**Background**

Owners of private pools want the floor cleaned without standing over it. Our brand sells online and needs a middle-priced corded robotic pool cleaner. It travels by parcel, and buyers return what arrives broken, proves awkward to empty or can't be repaired at home.

**Goals**

- Clean the floor of pools up to 10 x 5 m and 2.5 m deep, unattended, in a two-hour cycle.
- Draw dirt from a strip at least 400 mm wide.
- Filter at least 12 m³/h, stop particles above 60 microns and hold 0.5 kg of wet debris.
- Let the owner adapt path and speed to the pool by hand; settings must hold.
- Let the owner empty the filter from above and clear tangled hair without tools.
- Run 500 hours before the drive needs service.

**Constraints**

- 20,000 a year.
- At most 6.5 kg dry, without cord.
- Within 500 x 500 x 330 mm when stowed, without cord.
- It uses our existing supply box: 24 V DC, up to 6 A, over two cores, with polarity reversed on a timer. The box stands 3.5 m back from the water. The floating cord is 9 mm thick.
- IP68 at 2.5 m, in chlorinated water and sun.
- It stays upright on the floor, also when it runs against a wall.
- It may be lifted out, still full of water, by one hand-hold or by the cord: 150 N on either.
- No gap over 8 mm may lead to moving blades in normal use.
- It must survive parcel handling in its carton, and wearing parts must change with a screwdriver.

The maker has moulding, machining, sheet-metal and assembly shops, and regular suppliers of castings, extrusions, rubber, springs, motors, electronics, cut foam and textiles, and standard hardware.

## Design

**What moves it**

The floor is 50 m². A 0.45 m strip at 0.25 m/s covers 0.11 m²/s, so one perfect pass takes under eight minutes. Two hours allow about sixteen, so the path may be partly random. What I need is a modest push and a sure change of direction.

The usual answer is a pump motor plus geared traction. But drag at 0.25 m/s on about 0.1 m² of front is only 500 x 0.1 x 0.25² = 3 N, or less than 1 W. A second motor, with its gears and seals, is poor value for that. The filtered water can push instead. At 14 m³/h through an outlet of 34 mm radius it leaves at 3.9 L/s / 3,630 mm² = 1.07 m/s, and the reaction is 4.2 N. So one motor pumps and propels, and four free wheels carry the robot.

The box already reverses polarity. I lay the motor lengthwise with a propeller on each shaft end and an outlet at each end of the robot. The jet opens its own outlet's flap and suction holds the other shut; reversing the motor swaps them. A single propeller with a diverter valve would waste less power, but the valve needs its own actuator or latch. My price is an idle propeller that churns behind a shut flap.

The pump axis sits 220 mm above the floor, over the filter. Against a wall the wheels touch at axle height, 74 mm, so the thrust tips it with 4.2 x 0.146 = 0.61 N m. I estimate 0.7 kg under water, which resists with 6.9 N x 0.139 m = 0.95 N m. The margin depends on trim: two foam floats of 62 x 240 x 27 mm under the deck, and two 316 bars of 100 x 40 x 12 mm on the chassis floor.

**Getting at the dirt**

A filter that drops out underneath means turning over a wet robot. I split the body at 90 mm height instead and hinge the lid, so that the basket lifts out. The pump goes up with the lid, which makes the lid heavy. An acetal stay clicks over a pin to hold it open, and ends its travel at 50 degrees.

The belly has two intakes of 127 x 25 mm. A third inlet serves a duct from soft flaps at both sides, which widen the strip to 450 mm. Acetal flaps over the inlets fall shut and keep the dirt in. The basket and its mesh hood hold about 3 L. The hood's 24 windows of 39 x 51 mm give 0.047 m², so water crosses the 50 micron cloth at only 0.08 m/s. Two rubber check flaps drain the chassis when it is lifted.

**The wet motor**

Two wires that reverse suit a brushed permanent-magnet motor; a brushless one would need a controller in the capsule that accepts both polarities. The 63 mm motor is rated 0.25 N m at 2,800 rpm, which is 73 W from 24 x 4.5 = 108 W. The other 35 W must reach the water, so potting compound fills the gap between can and capsule wall. At the box's 6 A the motor gives about 0.35 N m. I estimate that the propellers need about the rated torque; that is to be tested.

The propeller's pitch is 42 mm, so at 2,800 rpm it advances 1.96 m/s. Over its 3,410 mm² annulus that is 6.7 L/s without slip, against 3.3 L/s for the brief's 12 m³/h. I expect about 14 m³/h.

The stepped 316 shaft runs in two 608 bearings behind twin-lip seals. Pump pressure of 0.03 bar on a 67 mm disc is 11 N, and both propellers push the same way, so the shaft sees up to 22 N; a 30 N wave washer keeps the bearings seated. The caps close on O-rings squeezed 25% in face grooves, and water pressure presses them inward. A small board carries two sockets and a tilt sensor that signals over the same two cores.

**Steering by hand**

Each outlet ring turns 60 degrees either way on its spigot, against an O-ring's friction and beside a scale with 5-degree ticks. Turning it tilts the flap and bends the jet. A slider on the flap's pin clicks into three places and lets the flap open to 88, 70 or 55 degrees, which gives three speeds. The ring is held by three barbs with sloping backs, so a firm pull frees it for clearing hair. Powered steering would add a sealed drive for a setting that is made once per pool.

Radial vanes with two thin rings behind them keep the outlet's gaps under 7.5 mm. A cage of 24 bars does the same round each propeller.

**Lifting and the cord**

The lid carries two handles. With 150 N at the grip, each of the two arms takes 75 N at about 56 mm from the tunnel: 4.2 N m on a channel about 27 x 16 mm with 2.5 mm walls, or some 14 MPa in ASA. At the roots, 150 N x 62.5 mm over a 26 mm deep pocket makes a couple of 360 N, or 90 N sideways on each of four screws. That joint is the one to test first. The load then runs through the tunnel's four screws into the shell, and by hinge and latch to the chassis.

Two toothed jaws wedge into the dome on the roof and take the cord's pull, so that the gland only seals.

**Making 20,000**

At this volume nearly everything structural is injection moulded. The symmetrical layout lets one tool serve both ends for end plates, rings, flaps, guards, caps and propellers. Body parts are ABS, black so that the pigment shields it from the sun; the blue tunnel and handles are ASA. Acetal goes where parts slide or snap, PP into wheels and filter, and PP with 30% glass into the capsule and propellers. The mesh is moulded in. Roller tubes are cut from extrusion, and the weights sawn from bar. Motor parts, bearings, seals, gland and screws are bought.

**Assembly and repair**

The armature is built on its shaft and balanced, then goes into the stator and capsule. Gland, cord, board and caps follow, then the guards, which share the caps' screws. The closed pump is leak-tested and gets its propellers. The handles are screwed to the tunnel, the pump is strapped under its roof, the end plates close it, jaws and cable plate go round the cord, and four screws from below fix the tunnel to the shell. Outlets snap on. The chassis gets its flaps, seals, weights, rollers and filter, then the lid is pinned to it. Wheels go on last, each with a stub axle and one screw.

Inside, the cord's cores run along the capsule's wall to one socket, and the motor leads from the other to the brush tabs, clear of the shaft.

**Check against the brief**

- Floor in two hours: to be tested; the path is partly random.
- Strip of 400 mm: met in width, 450 mm. Suction at the outer edges is weak and to be tested.
- 12 m³/h: to be tested; estimate 14.
- 60 microns: missed. The cloth stops 50 microns, but some water leaks in past it through the lid's seam, the latch's windows, the air vents and round the shut outlet's flap. The flaps have no holes: two of 4.5 mm would let in another 32 mm² x 1.5 m/s = 0.17 m³/h at the pump's 0.03 bar. Flaps, seam and windows must still get seals; the vents need valves that suction shuts. Draining with all this is to be tested. 0.5 kg of debris: room for about 3 L; flow when loaded to be tested.
- Path and speed by hand: met, 60 degrees each way and three speeds. Holding the settings, and how much each slows the robot, is to be tested.
- Emptying from above without tools: met; latch, stay, hood grip and hood clips all work by hand.
- Hair: the ring comes off by hand, at about 75 N by estimate, to be tested. With it off the propeller is bare, so the box must be unplugged first. As that may be forgotten, the motor's current must be cut whenever a ring is off; how a missing ring is sensed is to be worked out. Missed for hair wound tightly on the shaft behind the propeller: fingers don't reach it, and the propeller's nut needs a spanner. A clip released by hand must replace the nut; its hold on reversal is to be tested. Missed too for hair on the rollers' pins and the wheels' axles, which takes a screwdriver; the rollers need bearing caps, and the wheels axles, that unclip by hand.
- 500 hours: to be tested; brushes and seals decide it.
- Mass: met by estimate, 5 kg, perhaps 5.8 with the trim steel; to be weighed.
- Size: met, 426 x 450 x 290 mm with flaps shut. An open flap adds about 60 mm in use.
- Supply: met on 24 V and two cores. The current, 4.5 A rated against 6 A, depends on the propellers' torque and is to be tested. Cores of 1.5 mm² would lose 4.5 A x 0.41 Ω = 1.8 V along the cord, so the motor would get about 22 V and pump less than I estimate; core size and winding must be settled for that. The straight line from a box behind one corner to the opposite bottom corner is √(13.5² + 5² + 2.5²) = 14.6 m, but the cord floats and won't lie straight. Along the surface and then down it takes 14.4 + 2.5 = 16.9 m, so the cord is 17.5 m long, where 15.2 m would fall 1.7 m short; its reach into that corner is to be tested.
- IP68: to be tested on every pump. Chlorine and sun: to be tested by ageing samples. The blue and red parts in acetal and PP and the green HDPE roller tubes need UV-stabilised grades, which aren't specified yet.
- Upright: to be tested. I estimate the centre of buoyancy only 5.6 mm above the centre of mass.
- 150 N by handle or cord: to be tested through the whole path.
- Gaps of 8 mm: met with the rings on, under 7.5 mm at outlets and cages.
- Parcel: to be tested. The hinges lie only 0.5 mm inside the wheels' outline, so cut foam in the carton holds the robot by its wheels.
- Screwdriver repair: met for wheels, rollers and side flaps; outlets need no tool. Missed for propellers until the clip replaces their nut, and for brushes and shaft seals, which sit in the sealed pump. The cord's swivel and plug won't pass through the tunnel's roof, so tunnel, pump and cord must be changed as one, by four screws. Will the buyer accept that as the spare?
- Middle price: not costed.
- 20,000 a year: not shown; moulding cycles, cavities and assembly time must be worked out.

The model that follows doesn't have the rings' cut-off, the hand-released parts, the seals and the valves yet. They and the buyer's answer on the spare tunnel with its pump hold up its release.

design.py (build123d, millimetres) builds the pieces and their assembly, and ends with product, the parts list, where each made piece names the folder of its shop programs. Its other words: bodies: what moves as one, the first standing still; joins: how the copies of a body hold; joints: a tree, each at 0 in the pose drawn; after: joints that move first; holds_by: the pair that keeps a setting, or hand, or load; flexible: thin and springy; stops: copies that meet at the end of a range; loops: pins that close a linkage; followers: pushed along until they touch; rolls: how it runs on the floor; springs: their two ends; cables: drawn only; order: each copy with the way it comes from, and how far; show: about six seconds of the product at work; along: threaded on before the wire is fixed; limbs: a latch, tab or flap that bends as part of its piece; yearly: how many are made in a year; spec: the ratings, loads, sizes and flows of such a product; drives: what moves each axis; tools: tool points with their payload. Part 1 of 3:

FILE: design.py
"""Jet-driven robotic pool cleaner: one motor, two propellers, two steerable outlets, four free wheels."""

import functools
import math

from build123d import *


# Mouldings
WALL = 2.5
DRAFT = 1
RIB_DRAFT, PIN_DRAFT = 0.6, 0.55
RIB = 1.7  # at its tip
PILOT = {2.9: 2.3, 3.5: 2.8, 4.2: 3.3}  # for thread-forming screws
CLEAR = {2.9: 3.2, 3.5: 3.8, 4.2: 4.5}
BOSS = {2.9: 6.4, 3.5: 7.2, 4.2: 9}
WASHER_D, WASHER_BORE, WASHER_T = 16, 4.3, 1.2  # penny washer M4

# Upper shell
SEAM, DECK = 90, 175
SHELL_HALF, SHELL_END, SHELL_R, SHELL_EDGE = 153, 198, 75, 3
HOLLOW_R = 1160  # both ends are hollow in plan
DECK_VENT = (143, 116)
VENT_HOLE, VENT_PITCH = 2, 3.2
THROAT = (40, 104)  # half sizes of the opening under the pump
FLOAT_X, FLOAT_W, FLOAT_L, FLOAT_T = 107, 62, 240, 27
FLOAT_POCKET, FLOAT_SQUEEZE = 20, 0.6
HOLD_DOWN_X, HOLD_DOWN_Y, LEAD_IN = 22, 60, 1.3

# Tunnel and cable plate
PUMP_Z = 220
ROOF, SILL = 268, 156
TUNNEL_FOOT, TUNNEL_LEAN, TUNNEL_WALL = 70, 12, 3
SHOULDER_R, SILL_R = 9, 12
ROOF_END, SILL_END = 127, 176
SILL_START = 103.5
ROOF_VENT_Y, ROOF_VENT_D = 107, 9
TUNNEL_SCREW = (46, 115)
CORNER_SCREW = (33.5, 35)  # from the pump axis
NECK_HOLE, SILL_NOTCH = 22.4, (41, 146)  # they take the capsule's neck and pass the ducts
PLATE_END, PLATE_TIP, PLATE_R, PLATE_SCREW_Y = 56, 11, 28.5, 44
DOME_R, DOME_H, CORD_D = 25, 20, 9
COVER_D, PLATE_SINK = 10, 0.8
JAW_R, JAW_TOP_R, JAW_H, JAW_GAP, JAW_BITE, JAW_TEETH = 8, 6.4, 6, 1.6, 0.6, 3  # a pull on the cord wedges two toothed jaws into the dome

# Handles
ROOT_X, ROOT_Y, ROOT_Z = 38.5, (64, 102), 242
ARM_Y, GRIP_IN, GRIP_LEAN = (69.5, 96.5), 92.5, 18
GRIP_OUT, GRIP_LAND, HANDLE_T, HANDLE_RISE = 121, 0.7, 16, 22
HANDLE_VENT, GRIP_BLEND, GRIP_LEDGE = (110, 88), 8, 83.5
GRIP_RIBS, ARM_TRUSS = (15, 44, 71.8), ((52, 71.8), (72, 95), (92, 71.8), (104, 95))
HANDLE_SCREW_X, HANDLE_SCREW_Y = 43.5, (77, 89)

# Outlets; lengths along the pump axis count from the robot's middle
BACK_WALL, LINER, LINER_GAP = 122, 2, 0.25
SPIGOT_R, SPIGOT_BORE, SPIGOT_END = 39.7, 37.6, 157
BARB, BARB_W, BARB_END, BARBS = 0.9, 6, 146, 3  # on slit fingers, they snap behind a rib in the spigot
SLIT_W, SLIT_END, FRICTION_GAP, DIAL_STOP = 1.5, 154.5, 1.7, 3.2
SCALE_START, SCALE_W, SCALE_T, SCALE_ARC = 136.5, 19, 1, 68
DIAL, TICK_STEP = 60, 5
RING_BACK, FLANGE_R, BARREL_R = 157.3, 43, 39.6
SLEEVE_R, SLEEVE_START, JET_R = 35.7, 142.5, 34
FINGER_RINGS = (20, 27)  # behind the vanes, they leave gaps under 7.5 mm, too small for a child's finger
MOUTH, MOUTH_TILT, VANES, APRON = 175, 7, 12, 28
EAR_ANGLE, EAR_HALF = 105, 5
FLAP_R, FLAP_T, SKIRT, SWIRLS = 43.5, 3, 9.5, 9
FLAP_EAR, FLAP_EAR_D, FLAP_EAR_H = (35, -27), 7, 3  # the skirt ends in two round ears
FLAP_PIVOT = (-46.5, 2.2)  # from the middle of the flap's seat face
FLAP_PIN_D, FLAP_PIN_L, CHEEK_X, KNUCKLE_X = 3, 45, 19.5, 13.6
CHEEK_R, CHEEK_LUG = 36, 4.3
FLAP_RANGE, FLAP_STEPS, WEB_DROP, WEB_T, WEB_START = 88, (70, 55), 6.5, 2, 175
SLIDER_L, SLIDER_STEP, HORN_DROP, HORN_W, HORN_L = 13, 7, 2, 5, 8.5  # guided over more than the horn's reach, so that it can't cock
LEAF_T, LEAF_ROOT, LEAF_TIP, LEAF_GAP, CLICK = 1, 2.3, -7.6, 0.4, 0.55  # the slider's detent, 7 N
NEAR_DIAL, FAR_DIAL, NEAR_FLAP = 30, 25, 55  # the jet holds the near flap open

# Pump unit
CAPSULE_R, CAPSULE_END, CAPSULE_MOUTH = 35, 72, 32.3
LUG_CIRCLE, LUG_R, LUG_START, LUGS = 41, 3.4, 61, 6
NECK_D, NECK_TOP = 22, 39
STRAP_Y, STRAP_W, STRAP_X, STRAP_EAR, STRAP_GAP = 53, 12, 42, 18, 0.4
PAD, PAD_R, PAD_SQUEEZE = (20, 10, 3), 1.5, 0.6
CAP_R, CAP_SPIGOT_R, CAP_START, CAP_T = 39, 32, 66, 4
O_RING, GROOVE_R, GROOVE_W, GROOVE_DEEP = (66, 2), 33.2, 2.7, 1.5  # a face seal, stretched on the groove's inner wall and squeezed 25%
BEARING_AT, SEAL_AT, SEAT_D, SEAT_W = 73, 82, 22, 7  # bearing 608, lip seal 8 x 22 x 7
SEAT_BORE, SEAT_MOUTH, SEAL_OVERSIZE = 22.01, 71, 0.2  # bored to H7, for the bearing and for the DIN 3760 seal, which is made oversize
WAVE_D, WAVE_BORE, WAVE_T, WAVE_HIGH = 21.6, 17.8, 0.3, 1.2  # wave washer for bearing 608, at 30 N
SHIM_BORE, SHIM_T = 16, 0.3  # DIN 988, 16 x 22
CAN_R, CAN_T, CAN_END, ARMATURE_R = 31.5, 2, -10, 22
YOKE_T, YOKE_START, BRUSH_PLATE_T = 4, -63.5, 2  # the can's wall carries the magnets' flux; only its ends are rebated to CAN_T, for cap and brush plate
STACK, SLOTS, SLOT_R, WINDING_HEAD = (-58, -20), 12, (11, 19.5), 6.5
COMMUTATOR, COMMUTATOR_D = (-13.5, 4), 19.9
DUCT_START, DUCT_END, BARS = 112, 140, 24
BAR_D, STACK_SEAT_D, SHAFT_D, LAND_D = 11, 10, 8, 7.9  # stepped, so that nothing is pressed over a seal's land, which chrome brings to 8 h11
SHAFT_END, STEP_D, STEP_FLAT, STEP_END, THREAD_D = 143, 6, 2.3, 133, 5
PROP_AT, PROP_R, PROP_HUB, PROP_L, PROP_PITCH, BLADES, BLADE_ARC = 120, 33.5, 12, 14, 42, 3, 76
THRUST_WASHER = (6.4, 12, 1.6)  # ISO 7089 M6, between the shaft's shoulder and the hub
BOARD_R, BOARD_BORE, BOARD_T, BOARD_SCREW = 26.5, 23, 1.6, 21  # it passes over the bearing
BOARD_AT, BOARD_BOSS = 36, 12  # its sockets face the capsule's open mouth
SOCKET_X, SOCKET_Y, SOCKET_PITCH, PLUG_H = 7, 17, 3.96, 16.5  # two JST VH sockets: cord and motor
TAB_X, TAB_END, CORE_D = 22, 8, 2.6

# Chassis
BELLY, BELLY_R, LIP_TOP, FLANGE_OUT = 16, 42, 95, 3
CHASSIS_HALF, CHASSIS_END, CHASSIS_EDGE, FLANGE_END = 150, 195, 2, 207.5
BAY_HALF, BAY_ROOF, CHANNEL_HALF = 70, 58, 10
PLATEAU, DUCT_STRIP = BAY_ROOF + WALL, CHANNEL_HALF + RIB + 0.5
BAY_VENT_Y, BAY_VENT = 56, (12, 4)  # under the bays' roof, they let the air out
INTAKE_X, INTAKE_Y, INTAKE_L, INTAKE_W = 50, 85.5, 127, 25
SEAL_W, SEAL_R, FOAM_T, FOAM_SQUEEZE = 5, 1.5, 4, 1.3  # soft closed-cell seals under the basket and in the filter's rim
GUIDE_X, GUIDE_Y, GUIDE_W, GUIDE_Z = 112, 40, 6, (72, 88)  # ramps that lead the basket home
CATCH_RIB_X, CATCH_RIB = 14, 12
CHECK_L, CHECK_W, CHECK_T, PEG_PITCH, PEG_D, DRAIN_PEG_Y = 100, 32, 1.5, 36, 4, 124
WEIGHT, WEIGHT_AT, WEIGHT_CLAMP = (100, 40, 12), (-80, 94), 0.6  # low down, they keep it upright under water
ROLLER_Y, ROLLER_Z, ROLLER_D, ROLLER_WALL, ROLLER_L, ROLLER_PIN = 40, 28, 50, 2, 240, 8
ROLLER_RIB_X, ROLLER_RIB_END = 124, 54
CATCH_D, CATCH_IN, CATCH_W = 5, 5.5, 3  # the roller ends snap into cross holes

# Filter: a basket that keeps the dirt behind three flaps, and a mesh hood clipped on it
THIN, RIM, RIM_R = 2, (139, 120), 12  # the middle of the basket's wall
BASKET_FLOOR, BASKET_FLANGE, BASKET_TOP, BASKET_FEET = 64.7, 86, 95, (100, 43)
INLET_L, INLET_W, INLET_SEAT = 130, 28, 75
INTAKE_PIVOT, INTAKE_RANGE, TRUNNION_D = (-19.5, INLET_SEAT + 2.1), 60, 4  # from the middle of its inlet
KEEPER_X, KEEPER_Y, KEEPER_TOP, INTAKE_TAIL = 76, -25.5, INLET_SEAT + 4.4, 40
DRAIN_AT, DRAIN, DRAIN_R, DRAIN_PITCH = (-86, 95), (90, 38), 5, 28
CLIP_X, CLIP_W, CLIP_TOP, CLIP_BARB, CLIP_CATCH = 85, 30, 110, 18, 0.7
GROOVE_TOP, GROOVE_HALF = BASKET_TOP + FOAM_T - FOAM_SQUEEZE, 2.3
HOOD_SHOULDER, HOOD_TOP, HOOD_IN, MESH_T = GROOVE_TOP + THIN, 120, 3, 0.5
GRID, GRID_PITCH, GRID_BAR, GRID_RIB, FILTER_GRIP = (6, 4), (44, 56), 5, 10, 24

# Wheels and side flaps
WHEEL_R, WHEEL_W, WHEEL_X, WHEEL_Y = 74, 41, 165, 139
TREADS, TREAD_ARC, TREAD_DEPTH, WHEEL_TURNS = 7, 19, 1.1, (0, 0, 13, 0)
COLLAR = 21  # where the walls of the spokes' windows end
HUB_L, AXLE_D, AXLE_START, AXLE_WEB, GUSSET = 29, 16.1, 150.4, 163, 34
WING_TIP, WING_HALF, WING_R, WING_EDGE, WING_SKIRT = 225, 57, 19, 2.5, 9
WING_ROOT, WING_SCREW, WING_PORT = 123, (138, 21), (127, 143.5, 15)
WING_RIDGE = (150, 158, 20, 3.5)
WING_WASHER, WING_COLLAR, WING_SQUEEZE = (4.3, 12, 1), 6.2, 0.3  # ISO 7093 M4, on a collar of the duct cover
WING_BACK = (100, 34)  # where its edges would run on under the chassis
HUMP_X, HUMP_R, HUMP_W, HUMP_Z = 205, 22, 25, 6
AXLE_HUMP_R, AXLE_HUMP_W = 13, 30
CASTOR_R, CASTOR_W, CASTOR_PIN = 11, 9, 4

# Hinge, stay and latch
HINGE_X, HINGE_Y, HINGE_Z, HINGE_R = 85, 208, 84, 4.5  # within the wheels, which meet the pool's wall first
HINGE_HALF, HINGE_LUG, HINGE_BRACKET, HINGE_PIN_D, HINGE_PIN_L = 7, 4, 4.6, 4, 24
LID_RANGE = 50  # well short of the lid's balance, so that the open robot can't fall over backward
STAY_X, STAY_TOP, STAY_FOOT = -143.5, (156, 152), (156, 78)  # its pins in the lid and in the chassis; it hangs plumb
STAY_T, STAY_W, STAY_HUB, STAY_SLOT, STAY_PIN_L = 4, 35.5, 7.5, 4.4, 16
STAY_START, STAY_MOUTH, STAY_RAIL, STAY_BRIDGE = 64, 7.4, 2.8, 8
FINGER_ROOT, FINGER_TIP, FINGER_GAP, FINGER_RAMPS = 11.2, 8.5, 1, (15, 50)  # they carry the lid's 40 N, and let it go at about 90
LATCH_Z, LATCH_Y, LATCH_TRAVEL, BUTTON = 106, -191.5, 3.5, (34, 12)
HOOK_Z, HOOK_W = (77, 84), 20
SEAT_Y, SEAT_TOP, SEAT_SCREW = -176, 138, (11, -165)
SPRING_D, SPRING_WIRE, SPRING_FITTED, SPRING_FREE = 7, 0.7, 21.5, 30

# Cable gland M16 x 1.5
GLAND_D, GLAND_PITCH, GLAND_THREAD, GLAND_AF, GLAND_H = 16, 1.5, 7, 19, 23
GLAND_WASHER, GLAND_HEX, GLAND_NECK, GLAND_SEAL = 1, 5.5, 15, 13.2

ON_Z = (Align.CENTER, Align.CENTER, Align.MIN)
CORNERS = [(1, 1), (-1, 1), (-1, -1), (1, -1)]
NEAR = Plane((0, 0, PUMP_Z), x_dir=(1, 0, 0), z_dir=(0, -1, 0))
FAR = Plane((0, 0, PUMP_Z), x_dir=(-1, 0, 0), z_dir=(0, 1, 0))
ENDS = [NEAR.location, FAR.location]
SIDES = [Rot(0, 0, 0), Rot(0, 0, 180)]
INLETS = [*(side * Pos(INTAKE_X, INTAKE_Y) for side in SIDES), Pos()]  # far, near, and the side flaps' duct
TO_X = Plane.YZ.location
WIDEST = SILL + SILL_R
MOUTH_PLANE = Pos(0, 0, MOUTH) * Rot(-MOUTH_TILT, 0, 0)
_, PIVOT_Y, PIVOT_Z = (MOUTH_PLANE * Pos(0, *FLAP_PIVOT)).position
FAR_BEARING_AT = BEARING_AT - WAVE_HIGH - SHIM_T
SHOULDER_AT = PROP_AT - THRUST_WASHER[2]
GLAND_TOP = PUMP_Z + NECK_TOP + GLAND_H


def tan(angle):
    return math.tan(math.radians(angle))


def polar(r, angle):
    return r * math.cos(math.radians(angle)), r * math.sin(math.radians(angle))


def four(x, y):
    return [(a * x, b * y) for a, b in CORNERS]


def tapered(sketch, root, tip, draft=RIB_DRAFT):
    """The sketch stands at height root and narrows toward tip."""
    with BuildPart() as part:
        extrude(sketch, amount=abs(tip - root), dir=(0, 0, 1), taper=draft)
    solid = part.part if tip > root else part.part.mirror(Plane.XY)
    return solid.moved(Pos(0, 0, root))


def block(x0, x1, y0, y1, tip, root, draft=RIB_DRAFT, r=0):
    """A rib, pad or pocket of this size at its tip, which grows by its draft toward root."""
    grow = abs(tip - root) * tan(draft)
    with BuildSketch() as plan:
        with Locations(((x0 + x1) / 2, (y0 + y1) / 2)):
            Rectangle(abs(x1 - x0) + 2 * grow, abs(y1 - y0) + 2 * grow)
        if r:
            fillet(plan.vertices(), r + grow)
    return tapered(plan.sketch, root, tip, draft)


def turned(*points):
    """A section (r, z) turned about Z."""
    with BuildPart() as part:
        with BuildSketch(Plane.XZ):
            with BuildLine():
                Polyline(*points, close=True)
            make_face()
        revolve(axis=Axis.Z)
    return part.part


def post(d, tip, root, draft=RIB_DRAFT):
    """A boss or cored hole of diameter d at its tip."""
    return turned((0, tip), (d / 2, tip), (d / 2 + abs(tip - root) * tan(draft), root), (0, root))


def pin(d, z0, z1):
    return post(d, z0, z1, 0)


def pilot(screw, mouth, end):
    """A cored hole for a thread-forming screw, of its nominal size 5 deep."""
    return post(PILOT[screw] - 2 * (abs(end - mouth) - 5) * tan(PIN_DRAFT), end, mouth, PIN_DRAFT)


def prism(plane, points, start, end):
    """An outline on that plane, from start to end along its normal."""
    with BuildPart() as part:
        with BuildSketch(plane.offset(start)):
            with BuildLine():
                Polyline(*points, close=True)
            make_face()
        extrude(amount=end - start)
    return part.part


def waisted(x0, x1, z, reach=45):
    """A slice from x0 to x1 whose two faces are drafted both ways from a parting at z."""
    lean = reach * tan(RIB_DRAFT)
    return prism(Plane.XZ, [(x0, z), (x0 + lean, z - reach), (x1 - lean, z - reach), (x1, z), (x1 - lean, z + reach), (x0 + lean, z + reach)], -300, 300)


def hull(half, end, rim, crown, r=0):
    """The body's form, open at height rim and closed at crown, with round ends that are hollow in plan."""
    lean, over, out = abs(crown - rim) * tan(DRAFT), math.copysign(5, crown - rim), 5 * tan(DRAFT)
    centre = Axis((0, SHELL_END + HOLLOW_R, 0), (0, 0, 1))
    with BuildPart() as part:
        with BuildSketch(Plane.YZ) as side:
            with BuildLine():
                Polyline((-40, rim), (end, rim), (end - lean, crown), (-40, crown), close=True)
            make_face()
            if r:
                fillet(side.vertices().sort_by_distance((end, crown))[0], r)
        revolve(side.sketch.rotate(centre, -10), centre, 20)
        add(prism(Plane.XZ, [(-half - out, rim - over), (half + out, rim - over), (half - lean - out, crown + over), (lean + out - half, crown + over)], -300, 0), mode=Mode.INTERSECT)
        mirror(about=Plane.XZ)
    return part.part


def vent(z0, z1):
    """Four small holes round a cross, which let trapped air out."""
    with BuildPart() as part:
        with BuildSketch(Plane.XY.offset(z0)):
            with GridLocations(VENT_PITCH, VENT_PITCH, 2, 2):
                Rectangle(VENT_HOLE, VENT_HOLE)
        extrude(amount=z1 - z0)
    return part.part


def tunnel_section(inset):
    """The tunnel's rounded trapezoid about the pump axis, less inset all round."""
    low, high = SILL + inset, ROOF - inset
    foot, top = (TUNNEL_FOOT - (z - SILL) * tan(TUNNEL_LEAN) - inset * math.hypot(1, tan(TUNNEL_LEAN)) for z in (low, high))
    with BuildSketch() as section:
        Polygon((-foot, low - PUMP_Z), (foot, low - PUMP_Z), (top, high - PUMP_Z), (-top, high - PUMP_Z), align=None)
        fillet(section.vertices().group_by(Axis.Y)[-1], SHOULDER_R - inset)
        fillet(section.vertices().group_by(Axis.Y)[0], SILL_R - inset)
    return section.sketch


def tunnel_bar(inset, half=SILL_END + 10):
    with BuildPart() as part:
        extrude(NEAR.location * tunnel_section(inset), amount=half, both=True)
    return part.part


def tunnel_mouth(inset, start, end=SILL_END + 10):
    """The inside of a tunnel end, which opens outward by its draft; along the pump axis."""
    return tapered(tunnel_section(TUNNEL_WALL + inset - (end - SILL_START) * tan(RIB_DRAFT)), end, start)


def rim_plane(back=0):
    """The leaning end of the tunnel, seen along the pump axis."""
    return Plane((0, ROOF - PUMP_Z, ROOF_END - back), x_dir=(1, 0, 0), z_dir=(0, SILL_END - ROOF_END, ROOF - SILL))


def trough(grow):
    """The bed of the tunnel in the deck."""
    half = tunnel_section(0).bounding_box().max.X + 0.3 + grow
    with BuildPart() as part:
        with BuildSketch(Plane.XZ) as section:
            Polygon((-half + 0.2, SILL - grow), (half - 0.2, SILL - grow), (half + 0.4, DECK + 10), (-half - 0.4, DECK + 10), align=None)
            fillet(section.vertices().group_by(Axis.Y)[0], SILL_R + grow)
        extrude(amount=SHELL_END + 20, both=True)
    return part.part


def cheek(x0, x1, points, rounded=()):
    """A drafted web across X at the seam, with some of its corners rounded about the hinge pin."""
    with BuildPart() as part:
        add(prism(Plane.YZ, points, x0 - 1, x1 + 1))
        for corner in rounded:
            fillet(part.edges().filter_by(Axis.X).sort_by_distance((x0, *corner))[0], HINGE_R - 0.3)
        add(waisted(x0, x1, SEAM), mode=Mode.INTERSECT)
    return part.part


def hinge_bore(d, x0, x1):
    return Pos(0, HINGE_Y, HINGE_Z) * TO_X * pin(d, x0, x1)


def stay_bore(at, reach=SHELL_HALF + 1):
    """The seat of a stay pin, from outside the left wall."""
    return Pos(0, *at) * TO_X * pin(HINGE_PIN_D - 0.08, -reach, STAY_X + 9)


def latch_window(half, z0, z1, inner):
    """An opening in the near end wall, from y = -inner outward."""
    return Plane.XZ.location * block(-half, half, z0, z1, inner, SHELL_END + 60, r=1)


def bay_vents(way):
    """Two slots through a side wall, at the top of the rollers' bays."""
    (w, h), top = BAY_VENT, BAY_ROOF - 0.2
    return [Plane.YZ.location * block(y - w / 2, y + w / 2, top - h, top, way * (CHASSIS_HALF - 5), way * (CHASSIS_HALF + 60), r=1) for y in (-BAY_VENT_Y, BAY_VENT_Y)]


BUTTON_WINDOW = (BUTTON[0] / 2 + 0.3, LATCH_Z - BUTTON[1] / 2 - 0.3, LATCH_Z + BUTTON[1] / 2 + 0.3, SHELL_END - 5)
HOOK_WINDOW = (HOOK_W / 2 + 1, HOOK_Z[0] - 1, HOOK_Z[1] + 0.6, CHASSIS_END - 4)


@functools.cache
def make_upper_shell():
    under = DECK - WALL
    with BuildPart() as room:
        add(hull(SHELL_HALF - WALL, SHELL_END - WALL, SEAM, under, SHELL_R - WALL))
        add(trough(WALL), mode=Mode.SUBTRACT)
    with BuildPart() as inside:
        for side in SIDES:
            x0, x1, y = FLOAT_X - FLOAT_W / 2 + FLOAT_SQUEEZE, FLOAT_X + FLOAT_W / 2 - FLOAT_SQUEEZE, FLOAT_L / 2 - FLOAT_SQUEEZE
            add(side * block(x0 - RIB, x1 + RIB, -y - RIB, y + RIB, under - FLOAT_POCKET, under + 1))
            add(side * block(x0, x1, -y, y, under + 1, under - FLOAT_POCKET), mode=Mode.SUBTRACT)
            for way in (-1, 1):  # ribs that hold the filter down on its seals
                add(side * Pos(0, way * HOLD_DOWN_Y) * block(x1 + 1.6, SHELL_HALF, -0.7, 0.7, HOOD_SHOULDER, under + 1))
                add(side * Pos(way * HOLD_DOWN_X, 0) * block(-RIB / 2, RIB / 2, RIM[1] - 12, RIM[1] + 2, HOOD_TOP, SILL))
        for way in (-1, 1):  # the latch's stop ribs, and ribbed bosses for its spring seat
            add(block(way * 20, way * (20 + RIB), -SHELL_END, LATCH_Y - 0.2, LIP_TOP + 2, 135))
            add(Pos(way * SEAT_SCREW[0], SEAT_SCREW[1]) * post(BOSS[3.5], SEAT_TOP, DECK))
            add(Pos(way * SEAT_SCREW[0], 0) * block(-RIB / 2, RIB / 2, -SHELL_END, SEAT_SCREW[1], SEAT_TOP, DECK))
            add(Pos(way * SEAT_SCREW[0], SEAT_SCREW[1]) * pilot(3.5, SEAT_TOP, SEAT_TOP + 19.5), mode=Mode.SUBTRACT)
            for x in (way * (HINGE_X + k * (HINGE_HALF - HINGE_LUG / 2)) for k in (-1, 1)):  # ribs lead the hinge's load up into the deck
                knee = [(HINGE_Y, LIP_TOP + 2), (SHELL_END - 18, LIP_TOP + 2), (FLOAT_L / 2 + 1, under - FLOAT_POCKET), (FLOAT_L / 2, DECK), (HINGE_Y, DECK)]
                add(prism(Plane.YZ, knee, x - 3, x + 3) & block(x - 0.7, x + 0.7, 0, HINGE_Y, LIP_TOP + 2, DECK))
        x = STAY_X + STAY_T / 2 + 0.6  # with the wall, a fork for the stay
        add(block(x, x + WALL, STAY_TOP[0] - 7, SHELL_END, STAY_TOP[1] - 7, DECK))
    with BuildPart() as hinge:
        foot = [(HINGE_Y + way * (HINGE_R - 0.15), HINGE_Z - HINGE_R) for way in (-1, 1)]
        lug = [(SHELL_END - 5, SEAM), (HINGE_Y - HINGE_R, SEAM), *foot, (HINGE_Y + HINGE_R, SEAM), (HINGE_Y + HINGE_R - 0.1, SEAM + 3), (SHELL_END - 5, SEAM + 30)]
        for x in (-HINGE_X, HINGE_X):
            for x0 in (x - HINGE_HALF, x + HINGE_HALF - HINGE_LUG):
                add(cheek(x0, x0 + HINGE_LUG, lug, foot))
            add(hinge_bore(HINGE_PIN_D + 0.3, x - 20, x + 20), mode=Mode.SUBTRACT)
    with BuildPart() as shell:
        add(hull(SHELL_HALF, SHELL_END, SEAM, DECK, SHELL_R))
        fillet([e for e in shell.edges() if abs(e.center().X) > SHELL_HALF - 3 and e.center().Z > SEAM + 1], SHELL_EDGE)
        add(trough(0), mode=Mode.SUBTRACT)
        add(hinge.part)
        add(room.part.cut(inside.part), mode=Mode.SUBTRACT)
        mouth = hull(SHELL_HALF - WALL + LEAD_IN, SHELL_END - WALL + LEAD_IN, SEAM, DECK).faces().sort_by(Axis.Z)[0]
        add(tapered(Pos(0, 0, -SEAM) * mouth, SEAM, SEAM + 2.5, 30), mode=Mode.SUBTRACT)  # leads the rim over the chassis's lip
        add(block(-THROAT[0], THROAT[0], -THROAT[1], THROAT[1], SILL - 5, SILL + 1, r=10), mode=Mode.SUBTRACT)
        with Locations(*four(*TUNNEL_SCREW)):
            add(pin(CLEAR[3.5], SILL - 5, SILL + 1), mode=Mode.SUBTRACT)
        with Locations(*four(*DECK_VENT)):
            add(vent(under - 1, DECK + 1), mode=Mode.SUBTRACT)
        add(latch_window(*BUTTON_WINDOW), mode=Mode.SUBTRACT)
        add(stay_bore(STAY_TOP), mode=Mode.SUBTRACT)
    return shell.part


@functools.cache
def make_tunnel():
    (y0, y1), under, ear = ROOT_Y, ROOF - TUNNEL_WALL, PUMP_Z + STRAP_EAR
    with BuildPart() as inside:
        for a, b in CORNERS:
            add(block(a * (ROOT_X - WALL), a * 70, b * (y0 - WALL), b * (y1 + WALL), ROOT_Z - WALL, ROOF))
            add(block(a * 29.5, a * ROOT_X, b * y1, b * (y1 + WALL), PUMP_Z + CORNER_SCREW[1] - 4.5, ROOF))
        for y in (-STRAP_Y, STRAP_Y):  # saddles of the motor capsule
            add(block(-60, 60, y - 1, y + 1, ear, ROOF))
        add(NEAR.location * pin(2 * CAPSULE_R, -STRAP_Y - 4, STRAP_Y + 4), mode=Mode.SUBTRACT)
        with Locations(*four(STRAP_X, STRAP_Y)):
            add(post(BOSS[3.5], ear, ROOF))
        with Locations((0, -PLATE_SCREW_Y), (0, PLATE_SCREW_Y)):
            add(post(BOSS[3.5], PUMP_Z + CAPSULE_R + 1, ROOF))
        add(post(NECK_HOLE + 4.2, PUMP_Z + CAPSULE_R + 0.6, ROOF))  # takes the motor's torque and thrust from the capsule's neck
        for end in ENDS:
            for way in (-1, 1):
                add(end * Pos(way * CORNER_SCREW[0], CORNER_SCREW[1]) * post(BOSS[2.9], BACK_WALL, SILL_START))
    with BuildPart() as room:
        add(tunnel_bar(TUNNEL_WALL, SILL_START))
        with Locations((0, 0, WIDEST - 10)):
            Box(200, 2 * SILL_START, 20)  # open underneath between the sills
        for end in ENDS:
            add(end * tunnel_mouth(0, SILL_START))
        add(inside.part, mode=Mode.SUBTRACT)
    with BuildPart() as tunnel:
        add(tunnel_bar(0))
        for end in ENDS:
            split(bisect_by=Plane(end * rim_plane().location), keep=Keep.BOTTOM)
        for end in ENDS:
            rim = Plane(end * rim_plane().location)
            fillet([e for e in tunnel.edges() if abs((e.center() - rim.origin).dot(rim.z_dir)) < 0.01], 1.4)
        add(room.part, mode=Mode.SUBTRACT)
        add(block(-SILL_NOTCH[0], SILL_NOTCH[0], -SILL_NOTCH[1], SILL_NOTCH[1], SILL + 5, SILL - 1, r=4), mode=Mode.SUBTRACT)
        for a, b in CORNERS:  # pockets for the handles' roots
            add(block(a * ROOT_X, a * 70, b * y0, b * y1, ROOT_Z, ROOF + 2), mode=Mode.SUBTRACT)
        with Locations(*(p for y in HANDLE_SCREW_Y for p in four(HANDLE_SCREW_X, y))):
            add(pin(CLEAR[3.5], ROOT_Z - 4, ROOT_Z + 1), mode=Mode.SUBTRACT)
        with Locations(*four(STRAP_X, STRAP_Y)):
            add(pilot(3.5, ear, ROOF - 3.5), mode=Mode.SUBTRACT)
        with Locations(*four(*TUNNEL_SCREW)):
            add(pin(CLEAR[3.5], SILL - 1, SILL + 4), mode=Mode.SUBTRACT)
        for end in ENDS:
            for way in (-1, 1):
                add(end * Pos(way * CORNER_SCREW[0], CORNER_SCREW[1]) * pilot(2.9, BACK_WALL, SILL_START + 1.5), mode=Mode.SUBTRACT)
        with Locations((0, -PLATE_SCREW_Y), (0, PLATE_SCREW_Y)):
            add(pilot(3.5, ROOF, PUMP_Z + CAPSULE_R), mode=Mode.SUBTRACT)
        add(post(NECK_HOLE, ROOF, PUMP_Z + CAPSULE_R), mode=Mode.SUBTRACT)
        with Locations((0, -ROOF_VENT_Y), (0, ROOF_VENT_Y)):
            add(pin(ROOF_VENT_D, ROOF - 0.6, ROOF + 1), mode=Mode.SUBTRACT)
            add(vent(under - 1, ROOF), mode=Mode.SUBTRACT)
    return tunnel.part


def handle_plane():
    """The handle's underside."""
    return Plane((GRIP_OUT, 0, ROOT_Z + (GRIP_OUT - 50) * tan(HANDLE_RISE)), x_dir=(0, 1, 0), z_dir=(-tan(HANDLE_RISE), 0, 1))


def grip_blend(top):
    """What a round takes off the edge between the grip's top face and its inner wall."""
    turn, edge = 90 - GRIP_LEAN - HANDLE_RISE, top.edges().filter_by(Axis.Y).sort_by_distance((GRIP_IN, 0, 276))[0].center()
    ends = [(edge.X + way * x, edge.Z + way * z) for way, angle in ((1, HANDLE_RISE), (-1, 90 - GRIP_LEAN)) for x, z in [polar(GRIP_BLEND * tan(turn / 2), angle)]]
    with BuildPart() as blend:
        with BuildSketch(Plane.XZ):
            with BuildLine():
                RadiusArc(*ends, -GRIP_BLEND)
                Polyline(ends[1], (edge.X - 6, edge.Z + 4), ends[0])
            make_face()
        extrude(amount=ARM_Y[0] - 0.2, both=True)
    return blend.part


def handle_form(inset):
    """The handle's outside, or with inset the channel that is open underneath."""
    low, up = handle_plane().origin, handle_plane().z_dir
    along = Vector(up.Z, 0, -up.X)
    tip = low - along * inset
    corners = [tip - along * 84 - up * 5, tip - up * 5, tip + up * (HANDLE_T - inset), tip + up * (HANDLE_T - inset) - along * 73]
    with BuildPart() as form:
        add(prism(Plane.XZ, [(p.X, p.Z) for p in corners], -120, 120))
        add(block(20, 140, inset - ARM_Y[1] + 1.2, ARM_Y[1] - inset - 1.2, 290, ROOT_Z - 10, 1.5), mode=Mode.INTERSECT)
        inner, crest = GRIP_IN + inset * 1.05, 276
        opening = prism(Plane.XZ, [(0, 220), (inner - (crest - 220) * tan(GRIP_LEAN), 220), (inner + 24 * tan(GRIP_LEAN), crest + 24), (0, crest + 24)], -120, 120)
        add(opening & block(0, 130, -ARM_Y[0] - inset, ARM_Y[0] + inset, ROOT_Z - 12, 295, 1.5), mode=Mode.SUBTRACT)
        if not inset:
            top = form.faces().sort_by_distance((100, 0, 300))[0]
            corner = [e for e in form.edges() if e.center().X > GRIP_OUT - 8 and abs(e.center().Y) > ARM_Y[0] and e.length < 2 * HANDLE_T]
            fillet([e for e in top.edges() if e.center().X > 55] + corner, 2)
            add(grip_blend(top), mode=Mode.SUBTRACT)
            ledge = prism(Plane.XZ, [(p.X, p.Z) for p in (low, low + up * WALL, low - along * 50 + up * WALL, low - along * 50)], -ARM_Y[0] - 1, ARM_Y[0] + 1)
            add(ledge & block(GRIP_LEDGE, inner - 2, -120, 120, crest, ROOT_Z, 1.5))  # along the grip's inner foot
            split(bisect_by=handle_plane(), keep=Keep.TOP)
        add(block(ROOT_X + 4, GRIP_OUT - GRIP_LAND - inset * 0.7, -120, 120, 300, ROOT_Z, 0), mode=Mode.INTERSECT)
        for way in (-1, 1):  # roots, flush with the tunnel's shoulder
            root = block(ROOT_X + 0.5 + inset, 70, way * (ROOT_Y[0] + 0.5 + inset), way * (ROOT_Y[1] - 0.5 - inset), ROOF + 2, ROOT_Z)
            add(root & tunnel_bar(inset))
    return form.part


@functools.cache
def make_handle():
    screws = [(HANDLE_SCREW_X, way * y) for y in HANDLE_SCREW_Y for way in (-1, 1)]
    with BuildPart() as room:
        add(handle_form(WALL))
        with Locations(*screws):
            add(block(-10, BOSS[3.5] / 2, -BOSS[3.5] / 2, BOSS[3.5] / 2, ROOT_Z, ROOF, r=3), mode=Mode.SUBTRACT)
        for y in (way * y for y in GRIP_RIBS for way in (-1, 1)):  # ribs across the grip
            add(block(GRIP_IN - 10, GRIP_OUT + 5, y - 0.6, y + 0.6, ROOT_Z + 12, 290), mode=Mode.SUBTRACT)
        for way in (-1, 1):  # diagonal ribs, which keep the arms from twisting
            for (x0, y0), (x1, y1) in zip(ARM_TRUSS, ARM_TRUSS[1:]):
                reach, heading = math.hypot(x1 - x0, y1 - y0), math.degrees(math.atan2(way * (y1 - y0), x1 - x0))
                add(Pos(x0, way * y0) * Rot(0, 0, heading) * block(0, reach, -0.6, 0.6, ROOT_Z, 290), mode=Mode.SUBTRACT)
    with BuildPart() as handle:
        add(handle_form(0))
        add(room.part, mode=Mode.SUBTRACT)
        with Locations(*screws):
            add(pilot(3.5, ROOT_Z, ROOT_Z + 21), mode=Mode.SUBTRACT)
        with Locations((HANDLE_VENT[0], HANDLE_VENT[1]), (HANDLE_VENT[0], -HANDLE_VENT[1])):
            add(pin(2, 275, 290), mode=Mode.SUBTRACT)
    return handle.part


def dome(r, h):
    """A spherical cap on z = 0."""
    with BuildPart() as part:
        with BuildSketch(Plane.XZ):
            with BuildLine():
                RadiusArc((r, 0), (0, h), -(r * r + h * h) / (2 * h))
                Polyline((0, h), (0, 0), (r, 0))
            make_face()
        revolve(axis=Axis.Z)
    return part.part


def jaw_cone(grow, reach=0):
    """The two jaws' outside, from the gland's top."""
    lean = (JAW_R - JAW_TOP_R) / JAW_H
    return turned((0, 0), (JAW_R + grow, 0), (JAW_TOP_R + grow - reach * lean, JAW_H + reach), (0, JAW_H + reach))


def make_cable_plate():
    seat = GLAND_TOP - ROOF
    with BuildPart() as plate:
        with BuildSketch() as plan:
            Polygon((PLATE_TIP, -PLATE_END), (2 * PLATE_TIP + 1, 0), (PLATE_TIP, PLATE_END), (-PLATE_TIP, PLATE_END), (-2 * PLATE_TIP - 1, 0), (-PLATE_TIP, -PLATE_END), align=None)
            Circle(PLATE_R)
            fillet(plan.vertices().filter_by(lambda v: 10 < abs(v.Y) < PLATE_R), 20)
            fillet(plan.vertices().filter_by(lambda v: abs(v.Y) > PLATE_END - 1), 3)
        extrude(amount=WALL)
        fillet(plate.edges().group_by(Axis.Z)[-1], 1)
        add(Pos(0, 0, WALL) * dome(DOME_R, DOME_H))
        add(Pos(0, 0, WALL) * dome(DOME_R - 2.2, DOME_H - 2.2), mode=Mode.SUBTRACT)
        add(post(2 * DOME_R - 4.4, WALL, 0, 10), mode=Mode.SUBTRACT)
        add(post(2 * JAW_R + 3.2, seat + 0.5, seat + JAW_H))  # the jaws' socket
        keys = block(-JAW_R - 1, JAW_R + 1, 0.2 - JAW_GAP / 2, JAW_GAP / 2 - 0.2, 0, JAW_H + 1) - post(CORD_D + 0.6, JAW_H + 1, 0)
        add(Pos(0, 0, seat) * (jaw_cone(0, 0.2) - keys), mode=Mode.SUBTRACT)
        add(pin(CORD_D + 0.3, 0, 30), mode=Mode.SUBTRACT)
        fillet(plate.edges().filter_by(GeomType.CIRCLE).sort_by(Axis.Z)[-1], 1)  # the cord bends over this edge
        with Locations((0, -PLATE_SCREW_Y, WALL), (0, PLATE_SCREW_Y, WALL)):
            CounterBoreHole(CLEAR[3.5] / 2, COVER_D / 2 + 0.6, PLATE_SINK)
    return plate.part


def make_cord_jaw():
    """Half a cone about X, with saw teeth that bite into the cord's jacket."""
    r, pitch = CORD_D / 2, (JAW_H - 0.6) / JAW_TEETH
    teeth = [p for k in range(JAW_TEETH) for p in ((r - JAW_BITE, k * pitch + 0.6), (r, (k + 1) * pitch - 0.2), (r, (k + 1) * pitch))]
    with BuildPart() as jaw:
        add(TO_X * jaw_cone(0))
        add(TO_X * turned((0, 0), (r - JAW_BITE, 0), *teeth, (r, JAW_H), (0, JAW_H)), mode=Mode.SUBTRACT)
        add(block(0.15, JAW_H - 0.1, -10, 10, JAW_R + 0.4, JAW_GAP / 2), mode=Mode.INTERSECT)
    return jaw.part


def spigot_radius(z):
    return SPIGOT_R - (z - BACK_WALL - WALL) * tan(RIB_DRAFT)


def foot_holes(form):
    """Pilots for the screws that come up through shell and sill."""
    up = Plane((0, SILL - PUMP_Z, TUNNEL_SCREW[1]), x_dir=(1, 0, 0), z_dir=(0, 1, 0)).location
    return [Pos(way * TUNNEL_SCREW[0], 0) * up * form for way in (-1, 1)]


@functools.cache
def make_end_plate():
    face, floor = BACK_WALL + WALL, SILL + TUNNEL_WALL - PUMP_Z
    with BuildPart() as plate:
        add(tunnel_mouth(LINER_GAP, BACK_WALL))
        split(bisect_by=rim_plane(1), keep=Keep.BOTTOM)
        add(tunnel_mouth(LINER_GAP + LINER, face), mode=Mode.SUBTRACT)
        add(post(2 * spigot_radius(SPIGOT_END), SPIGOT_END, face))
        seat = SLEEVE_R + FRICTION_GAP  # the friction ring's seat
        add(turned((0, BACK_WALL), (SPIGOT_BORE, BACK_WALL), (seat - 0.05, BARB_END), (SLEEVE_R + 0.2, BARB_END), (SLEEVE_R + 0.2, BARB_END + 2), (SLEEVE_R + 0.26, SPIGOT_END - 4.4), (SLEEVE_R + 1, SPIGOT_END - 2.7), (seat, SPIGOT_END - 2.7), (seat, SPIGOT_END - 0.3), (seat + 0.3, SPIGOT_END), (0, SPIGOT_END)), mode=Mode.SUBTRACT)
        for way in (-1, 1):  # the dial's stops, and feet on the sill
            x = way * TUNNEL_SCREW[0]
            add(Rot(0, 0, -way * (EAR_ANGLE + DIAL)) * block(way * EAR_HALF, way * (EAR_HALF + DIAL_STOP), SPIGOT_BORE + 0.5, FLANGE_R + 0.5, SPIGOT_END - 2, face))
            add(block(x - 3.6, x + 3.6, floor + 0.05, floor + 11.5, TUNNEL_SCREW[1] - 3.6, BACK_WALL))
            add(block(x - 2, x + 2, floor + 2, floor + 9.5, BACK_WALL - 2.5, face + 1), mode=Mode.SUBTRACT)
            add(Pos(way * CORNER_SCREW[0], CORNER_SCREW[1]) * pin(CLEAR[2.9], BACK_WALL, face), mode=Mode.SUBTRACT)
        add(foot_holes(pilot(3.5, 0, 15)), mode=Mode.SUBTRACT)
    return plate.part


def make_scale_band():
    end = SCALE_START + SCALE_W
    inner, outer = spigot_radius(SCALE_START) + 0.05, SPIGOT_R + SCALE_T - 0.1
    with BuildPart() as band:
        add(turned((inner, SCALE_START), (outer, SCALE_START), (outer - 0.22, end), (spigot_radius(end) + 0.05, end)))
        with BuildSketch(mode=Mode.PRIVATE) as sector:
            Polygon((0, 0), polar(90, 90 - SCALE_ARC), (0, 90), polar(90, 90 + SCALE_ARC), align=None)
        add(tapered(sector.sketch, SCALE_START, end, DRAFT), mode=Mode.INTERSECT)
        for angle in range(-DIAL, DIAL + 1, TICK_STEP):  # ticks, sunk in; they run out at the edge
            length = 5 if angle % 10 else 7
            add(Rot(0, 0, angle) * block(-0.35, 0.35, outer - 0.5, outer + 1, end - length, end, DRAFT), mode=Mode.SUBTRACT)
    return band.part


def cheek_back():
    """The room behind the hinge's cheeks, whose round backs run from the ring's flange to the web."""
    foot, heel = (-35, RING_BACK), (PIVOT_Y - WEB_DROP - WALL, WEB_START)
    with BuildPart() as room:
        with BuildSketch(Plane.YZ):
            with BuildLine():
                RadiusArc(foot, heel, CHEEK_R)
                Polyline(heel, (-60, WEB_START), (-60, RING_BACK), foot)
            make_face()
        extrude(amount=CHEEK_X + 4, both=True)
    return room.part


def flap_pin_bore(d, x0, x1):
    return Pos(0, PIVOT_Y, PIVOT_Z) * TO_X * pin(d, x0, x1)


def at_barbs(ring, grow=0):
    """The stretches of a turned form that lie at the barbs."""
    strip = block(-BARB_W / 2 - grow, BARB_W / 2 + grow, 20, 50, SLEEVE_START, MOUTH)
    return [Rot(0, 0, 360 * k / BARBS) * (ring & strip) for k in range(BARBS)]


def barb_windows():
    """Through these the mould reaches the barbs' backs, which slope at 45 degrees so that a hand pulls the ring off."""
    top = RING_BACK + WALL
    return at_barbs(turned((SLEEVE_R - 0.13, BARB_END + 0.23), (SLEEVE_R + BARB + 0.1, BARB_END - BARB), (37, top + 7), (30, top + 7), (30, top), (SLEEVE_R - 0.27, top)))


@functools.cache
def make_outlet_ring():
    top, web, far = RING_BACK + WALL, PIVOT_Y - WEB_DROP, MOUTH + 12
    sleeve = [(SLEEVE_R - 0.4, SLEEVE_START), (SLEEVE_R - 0.13, SLEEVE_START + 0.6), (SLEEVE_R + 0.01, RING_BACK)]
    barb = [(SLEEVE_R - 0.4, SLEEVE_START), (SLEEVE_R + BARB, BARB_END - 1.2), (SLEEVE_R + BARB, BARB_END + 0.5), (SLEEVE_R - 0.4, BARB_END + 0.5)]
    lowest = prism(Plane.XY, [(way * r * tan(180 / VANES), -r) for r, way in ((22, -1), (30, -1), (30, 1), (22, 1))], RING_BACK, MOUTH)  # here the floor guards
    with BuildPart() as grille:
        add(post(9.5, MOUTH - 2, RING_BACK))
        with PolarLocations(0, VANES, start_angle=15):
            add(block(3, 37.3, -0.55, 0.55, far, RING_BACK, 0.55))
        for r in FINGER_RINGS:
            add(turned((r - 0.7, RING_BACK), (r + 0.7, RING_BACK), (r + 0.6, RING_BACK + 3), (r - 0.6, RING_BACK + 3)) - lowest)
        add(block(-30, 30, -APRON - 1.4, -APRON, far, RING_BACK, 0.55) & pin(2 * 37.6, RING_BACK, far))  # the opening's flat floor
        split(bisect_by=Plane(MOUTH_PLANE).offset(-2), keep=Keep.BOTTOM)
        add(post(5, MOUTH - 5, RING_BACK), mode=Mode.SUBTRACT)
    with BuildPart() as cheeks:  # of the flap's hinge
        outline = [(-31, RING_BACK), (web - WALL, RING_BACK), (web - WALL, WEB_START), (web - WALL + 0.3, PIVOT_Z + 1), (PIVOT_Y, PIVOT_Z + 1), (PIVOT_Y + CHEEK_LUG + 0.05, PIVOT_Z), (PIVOT_Y + CHEEK_LUG + 0.2, MOUTH + 4), (-32, MOUTH + 3)]
        add(prism(Plane.YZ, outline, -CHEEK_X - 3.5, CHEEK_X + 3.5))
        add(flap_pin_bore(2 * CHEEK_LUG, -CHEEK_X - 3.5, CHEEK_X + 3.5))
        add(cheek_back(), mode=Mode.SUBTRACT)
    with BuildPart() as ring:
        add(turned((0, SLEEVE_START), *sleeve, (FLANGE_R, RING_BACK), (FLANGE_R, top - 0.5), (FLANGE_R - 0.5, top), (BARREL_R, top), (BARREL_R - 0.4, far), (0, far)))
        split(bisect_by=Plane(MOUTH_PLANE), keep=Keep.BOTTOM)
        for way in (-1, 1):
            add(cheeks.part & block(way * CHEEK_X, way * (CHEEK_X + 2.6), -70, 0, far + 1, RING_BACK))
        add(block(-CHEEK_X - 1, CHEEK_X + 1, web - WEB_T, web, PIVOT_Z + WEB_DROP / tan(FLAP_RANGE - MOUTH_TILT), WEB_START))  # the flap's stop
        with Locations(*(Pos(k * SLIDER_STEP, web - WEB_T - 0.1) * Rot(0, 0, 45) for k in (-1, 0, 1))):  # notches for the slider's settings
            add(block(-CLICK, CLICK, -CLICK, CLICK, WEB_START, PIVOT_Z + 2), mode=Mode.SUBTRACT)
        add(turned((0, SLEEVE_START), (JET_R - 0.05, SLEEVE_START), (JET_R - 0.2, RING_BACK), (37, top + 7), (37.3, far), (0, far)), mode=Mode.SUBTRACT)
        add(at_barbs(turned(*barb), -0.2))
        add(barb_windows(), mode=Mode.SUBTRACT)
        with PolarLocations(0, BARBS):  # slits, so that each barb stands on a finger
            for x in (-BARB_W / 2 - SLIT_W - 0.3, BARB_W / 2 + 0.3):
                add(block(x, x + SLIT_W, 30, 40, SLIT_END, SLEEVE_START), mode=Mode.SUBTRACT)
        add(grille.part)
        # pointer
        add(prism(Plane.YZ, [(38.5, RING_BACK), (47, RING_BACK), (46, top + 3), (41, top + 9), (38.5, top + 9)], -2, 2) & block(-1.3, 1.3, 30, 50, top + 10, RING_BACK))
        add(prism(Plane.XZ, [(-4, RING_BACK), (4, RING_BACK), (0.6, 149), (-0.6, 149)], -46, -40) & block(-5, 5, 41, 42.8, 148, RING_BACK))
        for way in (-1, 1):  # tabs that end its turn, and by which it is pulled off
            with Locations(Rot(0, 0, way * EAR_ANGLE)):
                add(block(-EAR_HALF, EAR_HALF, 39, FLANGE_R + 0.1, top, RING_BACK))
                add(block(0.1 - EAR_HALF, EAR_HALF - 0.1, 41.1, FLANGE_R, 147, RING_BACK))
        add(flap_pin_bore(FLAP_PIN_D - 0.08, -30, 30), mode=Mode.SUBTRACT)
    return ring.part


def flap_bore(x0, x1):
    return Pos(0, *FLAP_PIVOT) * TO_X * pin(FLAP_PIN_D + 0.3, x0, x1)

def swirl(z):
    """Shallow wedges that stiffen the flap."""
    with BuildPart() as wedge:
        add(prism(Plane.XY, [(9, -2.5), (37, -9), (35, 8)], z - 0.2, z + 2))
        split(bisect_by=Plane((35, 8, z + 0.25), z_dir=(-0.024, 0.06, 1)), keep=Keep.BOTTOM)
    return [Rot(0, 0, 360 * k / SWIRLS - 40) * wedge.part for k in range(SWIRLS - 2)]


@functools.cache
def make_outlet_flap():
    (y, z), half = FLAP_PIVOT, CHEEK_X - 0.6
    with BuildPart() as skirt:
        add(turned((FLAP_R - 2.2, 1), (FLAP_R - 1, z), (FLAP_R, z), (FLAP_R - 0.2, -SKIRT), (FLAP_R - 2, -SKIRT)))
        split(bisect_by=Plane((0, -30, 0.05), z_dir=(0, SKIRT, 22)), keep=Keep.TOP)  # runs out toward the hinge
        add(block(-3.5, 3.5, 35, 50, -0.5, -SKIRT - 1, 5), mode=Mode.SUBTRACT)  # passes the pointer
    with BuildPart() as flap:
        add(turned((0, 0.05), (FLAP_R - 0.5, 0.05), (FLAP_R, z), (FLAP_R - 0.8, FLAP_T), (0, FLAP_T)))
        add(skirt.part)
        add(block(-50, 50, -60, -33, -1, 5, 0), mode=Mode.SUBTRACT)
        add(block(-half, half, y + 4, -30, 0.05, FLAP_T, 0))
        with Locations(FLAP_EAR, (-FLAP_EAR[0], FLAP_EAR[1])):
            r = FLAP_EAR_D / 2
            add(turned((0, -FLAP_EAR_H), (r - 0.8, -FLAP_EAR_H), (r - 0.1, 0.8 - FLAP_EAR_H), (r, z), (r - 0.8, FLAP_T), (0, FLAP_T)))
            add(post(FLAP_EAR_D - 3.6, 2 - FLAP_EAR_H, FLAP_T), mode=Mode.SUBTRACT)
        for x0, x1 in ((KNUCKLE_X, half), (-half, -KNUCKLE_X)):
            add((Pos(0, y, z) * TO_X * pin(7, x0 - 1, x1 + 1)) & waisted(x0, x1, z))
            add(block(x0 + 0.1, x1 - 0.1, y, y + 5, 0.05, FLAP_T, 0))
            fin = prism(Plane.YZ, [(y + 0.05, z), (y + 0.05, z + 9), (y + 2.5, z + 9), (y + 9, z + 5), (y + 30, z)], x0, x1)
            add(fin & block(x0 + 1.2, x1 - 1.2, y + 0.15, 0, z + 9, z))  # stiffens the knuckle, and meets the ring's web when wide open
        for x, angle in zip((0, -SLIDER_STEP), FLAP_STEPS):  # meet the slider at its slower settings
            along, across = polar(1, angle - MOUTH_TILT)
            add(block(x - 2.3, x + 2.3, y + 4.5, y + 11.5, z + (4.5 * along + HORN_DROP) / across, z))
        add(swirl(FLAP_T))
        add(swirl(0.05), mode=Mode.SUBTRACT)
        add(Pos(0, 0, FLAP_T) * dome(6.5, 2.5))
        add(dome(4, 2.5), mode=Mode.SUBTRACT)
        add(flap_bore(-30, 30), mode=Mode.SUBTRACT)
    return flap.part


def both_ways(sketch, width):
    """The sketch stands at z = 0 and narrows toward both faces."""
    return tapered(sketch, 0, width / 2) + tapered(sketch, 0, -width / 2)


def make_speed_slider():
    jaw, leaf = 0.25 - WEB_DROP, -WEB_DROP - WEB_T - LEAF_GAP
    front, crest = LEAF_ROOT + 1.8, leaf + LEAF_GAP + CLICK - 0.1
    with BuildSketch() as body:  # an eye on the pin, and a fork on the ring's web whose lower leaf is a spring
        Polygon((0, 1.3), (0, 2.8), (-HORN_DROP, front), (leaf - LEAF_T, front), (leaf - LEAF_T, LEAF_TIP), (leaf, LEAF_TIP), (leaf, LEAF_ROOT), (jaw, LEAF_ROOT), (jaw, LEAF_TIP), (jaw + 1.5, LEAF_TIP), (jaw + 1.5, 1.3), align=None)
        Circle(3)
    with BuildSketch() as horn:  # under the flap
        Polygon((-HORN_DROP, LEAF_ROOT), (-HORN_DROP, HORN_L), (-HORN_DROP - 2.4, HORN_L), (-HORN_DROP - 3.2, LEAF_ROOT), align=None)
    with BuildPart() as slider:
        add(both_ways(body.sketch, SLIDER_L))
        add(both_ways(horn.sketch, HORN_W))
        foot = crest - leaf + 0.35
        add(prism(Plane.XZ, [(leaf - 0.2, -foot), (crest, -0.15), (crest, 0.15), (leaf - 0.2, foot)], -LEAF_TIP - 1.6, -LEAF_TIP - 0.1))  # clicks into the web's notches
        Cylinder(FLAP_PIN_D / 2 + 0.1, 2 * SLIDER_L, mode=Mode.SUBTRACT)
    return slider.part


# ---- Pump unit


def lug_places():
    return [polar(LUG_CIRCLE, 360 * k / LUGS) for k in range(LUGS)]


def lug_cores():
    """The pilot in each lug, and a pocket that cores out its root."""
    roots = [polar(36.8, angle) for angle in (0, 55, 125, 180, 235, 305)]
    return [Pos(x, y) * pilot(2.9, CAPSULE_END, LUG_START - 0.1) for x, y in lug_places()] + [Pos(x, y) * post(2.6, LUG_START + 2.2, CAPSULE_END) for x, y in roots]


def capsule_bore(start, radius):
    """One end of the capsule's inside, along the pump axis."""
    lip = CAPSULE_MOUTH + 0.5
    return turned((0, start), (radius, start), (CAPSULE_MOUTH, CAPSULE_END - 0.8), (lip, CAPSULE_END), (lip, CAPSULE_END + 1), (0, CAPSULE_END + 1))


def web_edge():
    """The inner edge (r, z) of a rib that runs down the wall, from a boss of the board to the stator's shoulder."""
    return [(CAN_R - CAN_T - 0.7, BOARD_AT - BOARD_BOSS), (CAN_R - CAN_T - 0.3, CAN_END)]


def board_bosses():
    foot = BOARD_AT - BOARD_BOSS
    web = [(BOARD_SCREW, BOARD_AT - 0.5), (BOARD_SCREW, foot), *web_edge(), (CAPSULE_R - 1, CAN_END), (CAPSULE_R - 1, BOARD_AT - 0.5)]
    with BuildPart() as boss:
        add(prism(Plane.XZ, web, -3, 3) & block(0, CAPSULE_R, -1, 1, BOARD_AT, CAN_END))
        with Locations((BOARD_SCREW, 0)):
            add(post(BOSS[2.9], BOARD_AT, foot))
            add(pilot(2.9, BOARD_AT, foot), mode=Mode.SUBTRACT)
    return [side * boss.part for side in SIDES]


@functools.cache
def make_motor_capsule():
    ends = [Pos(0, 0, -PUMP_Z) * end for end in ENDS]
    with BuildPart() as lugs:
        with BuildSketch(Plane.XY.offset(LUG_START)):
            for x, y in lug_places():
                with Locations((x, y)):
                    Circle(LUG_R)
                if abs(y) < 1:
                    Polygon((x, -LUG_R), (x, LUG_R), (0.8 * x, LUG_R), (0.8 * x, -LUG_R), align=None)
                else:
                    Polygon((x - LUG_R, y), (x + LUG_R, y), (x + LUG_R + 0.3, 0.65 * y), (x - LUG_R - 0.3, 0.65 * y), align=None)
        extrude(amount=CAPSULE_END - LUG_START)
        add(prism(Plane.YZ, [(0, LUG_START), (50, LUG_START + 0.6), (50, 50), (-50, 50), (-50, LUG_START + 0.6)], -60, 60), mode=Mode.SUBTRACT)
        add(turned((0, 67), (CAPSULE_R, 67), (CAPSULE_R + 1.5, 68.5), (CAPSULE_R + 1.5, CAPSULE_END), (0, CAPSULE_END)))
        add(lug_cores(), mode=Mode.SUBTRACT)
    with BuildPart() as capsule:
        add(ends[0] * pin(2 * CAPSULE_R, -CAPSULE_END, CAPSULE_END))
        add([end * lugs.part for end in ends])
        add(post(NECK_D, NECK_TOP, 20, DRAFT))
        add(ends[0] * capsule_bore(-CAN_END, CAN_R + 0.08), mode=Mode.SUBTRACT)
        add(ends[1] * capsule_bore(CAN_END + WALL, CAN_R), mode=Mode.SUBTRACT)
        add(ends[1] * pin(2 * (CAN_R - CAN_T), CAN_END, CAN_END + WALL), mode=Mode.SUBTRACT)
        add([ends[1] * boss for boss in board_bosses()])
        add(ends[0] * block(-2, 2, -CAN_R - 1, CAN_T - CAN_R, 3 - CAN_END, -CAN_END))  # keys the stator
        add(pin(GLAND_D, 20, NECK_TOP), mode=Mode.SUBTRACT)  # M16 x 1.5 for the gland
    return capsule.part


@functools.cache
def make_motor_cap():
    top, seat, can = CAPSULE_END + CAP_T, SEAT_D / 2, CAN_R - CAN_T
    nose = SEAL_AT + SEAT_W + 0.5
    with BuildPart() as cap:
        with BuildSketch(Plane.XY.offset(CAPSULE_END)):
            Circle(CAP_R)
            with Locations(*lug_places()):
                Circle(LUG_R)
                Circle(CLEAR[2.9] / 2, mode=Mode.SUBTRACT)
            Circle(CAP_SPIGOT_R - 2, mode=Mode.SUBTRACT)
        extrude(amount=CAP_T)
        outside = [(seat + 0.4, nose), (seat + 2.7, nose), (seat + 2.9, 86.5), (21, 85), (27.5, 81), (31, top), (CAP_SPIGOT_R, top), (CAP_SPIGOT_R, CAPSULE_END), (CAP_SPIGOT_R - 0.06, CAP_START + 0.6), (CAN_R, CAP_START)]
        spigot = [(can - 0.2, CAP_START), (can - 0.2, CAP_START - 1.5), (can - 0.7, CAP_START - 2), (can - 1.2, CAP_START - 2)]
        inside = [(can - 1.35, 74.5), (25.5, 79), (20, 82.4), (seat + 2.9, 83.7), (seat + 2.7, SEAT_MOUTH), (seat + 0.4, SEAT_MOUTH)]
        seats = [(SEAT_BORE / 2, SEAT_MOUTH + 0.6), (SEAT_BORE / 2, BEARING_AT + SEAT_W), (seat - 2, BEARING_AT + SEAT_W), (seat - 2, SEAL_AT), (SEAT_BORE / 2, SEAL_AT), (SEAT_BORE / 2, nose - 1)]
        add(turned(*outside, *spigot, *inside, *seats))
        add(Pos(0, 0, CAPSULE_END) * make_ring(2 * GROOVE_R, 2 * (GROOVE_R + GROOVE_W), GROOVE_DEEP), mode=Mode.SUBTRACT)
    return cap.part


def guard_core():
    """The room inside the guard's bars."""
    return turned((0, CAPSULE_END), (37.8, CAPSULE_END), (37.35, DUCT_START), (0, DUCT_START))
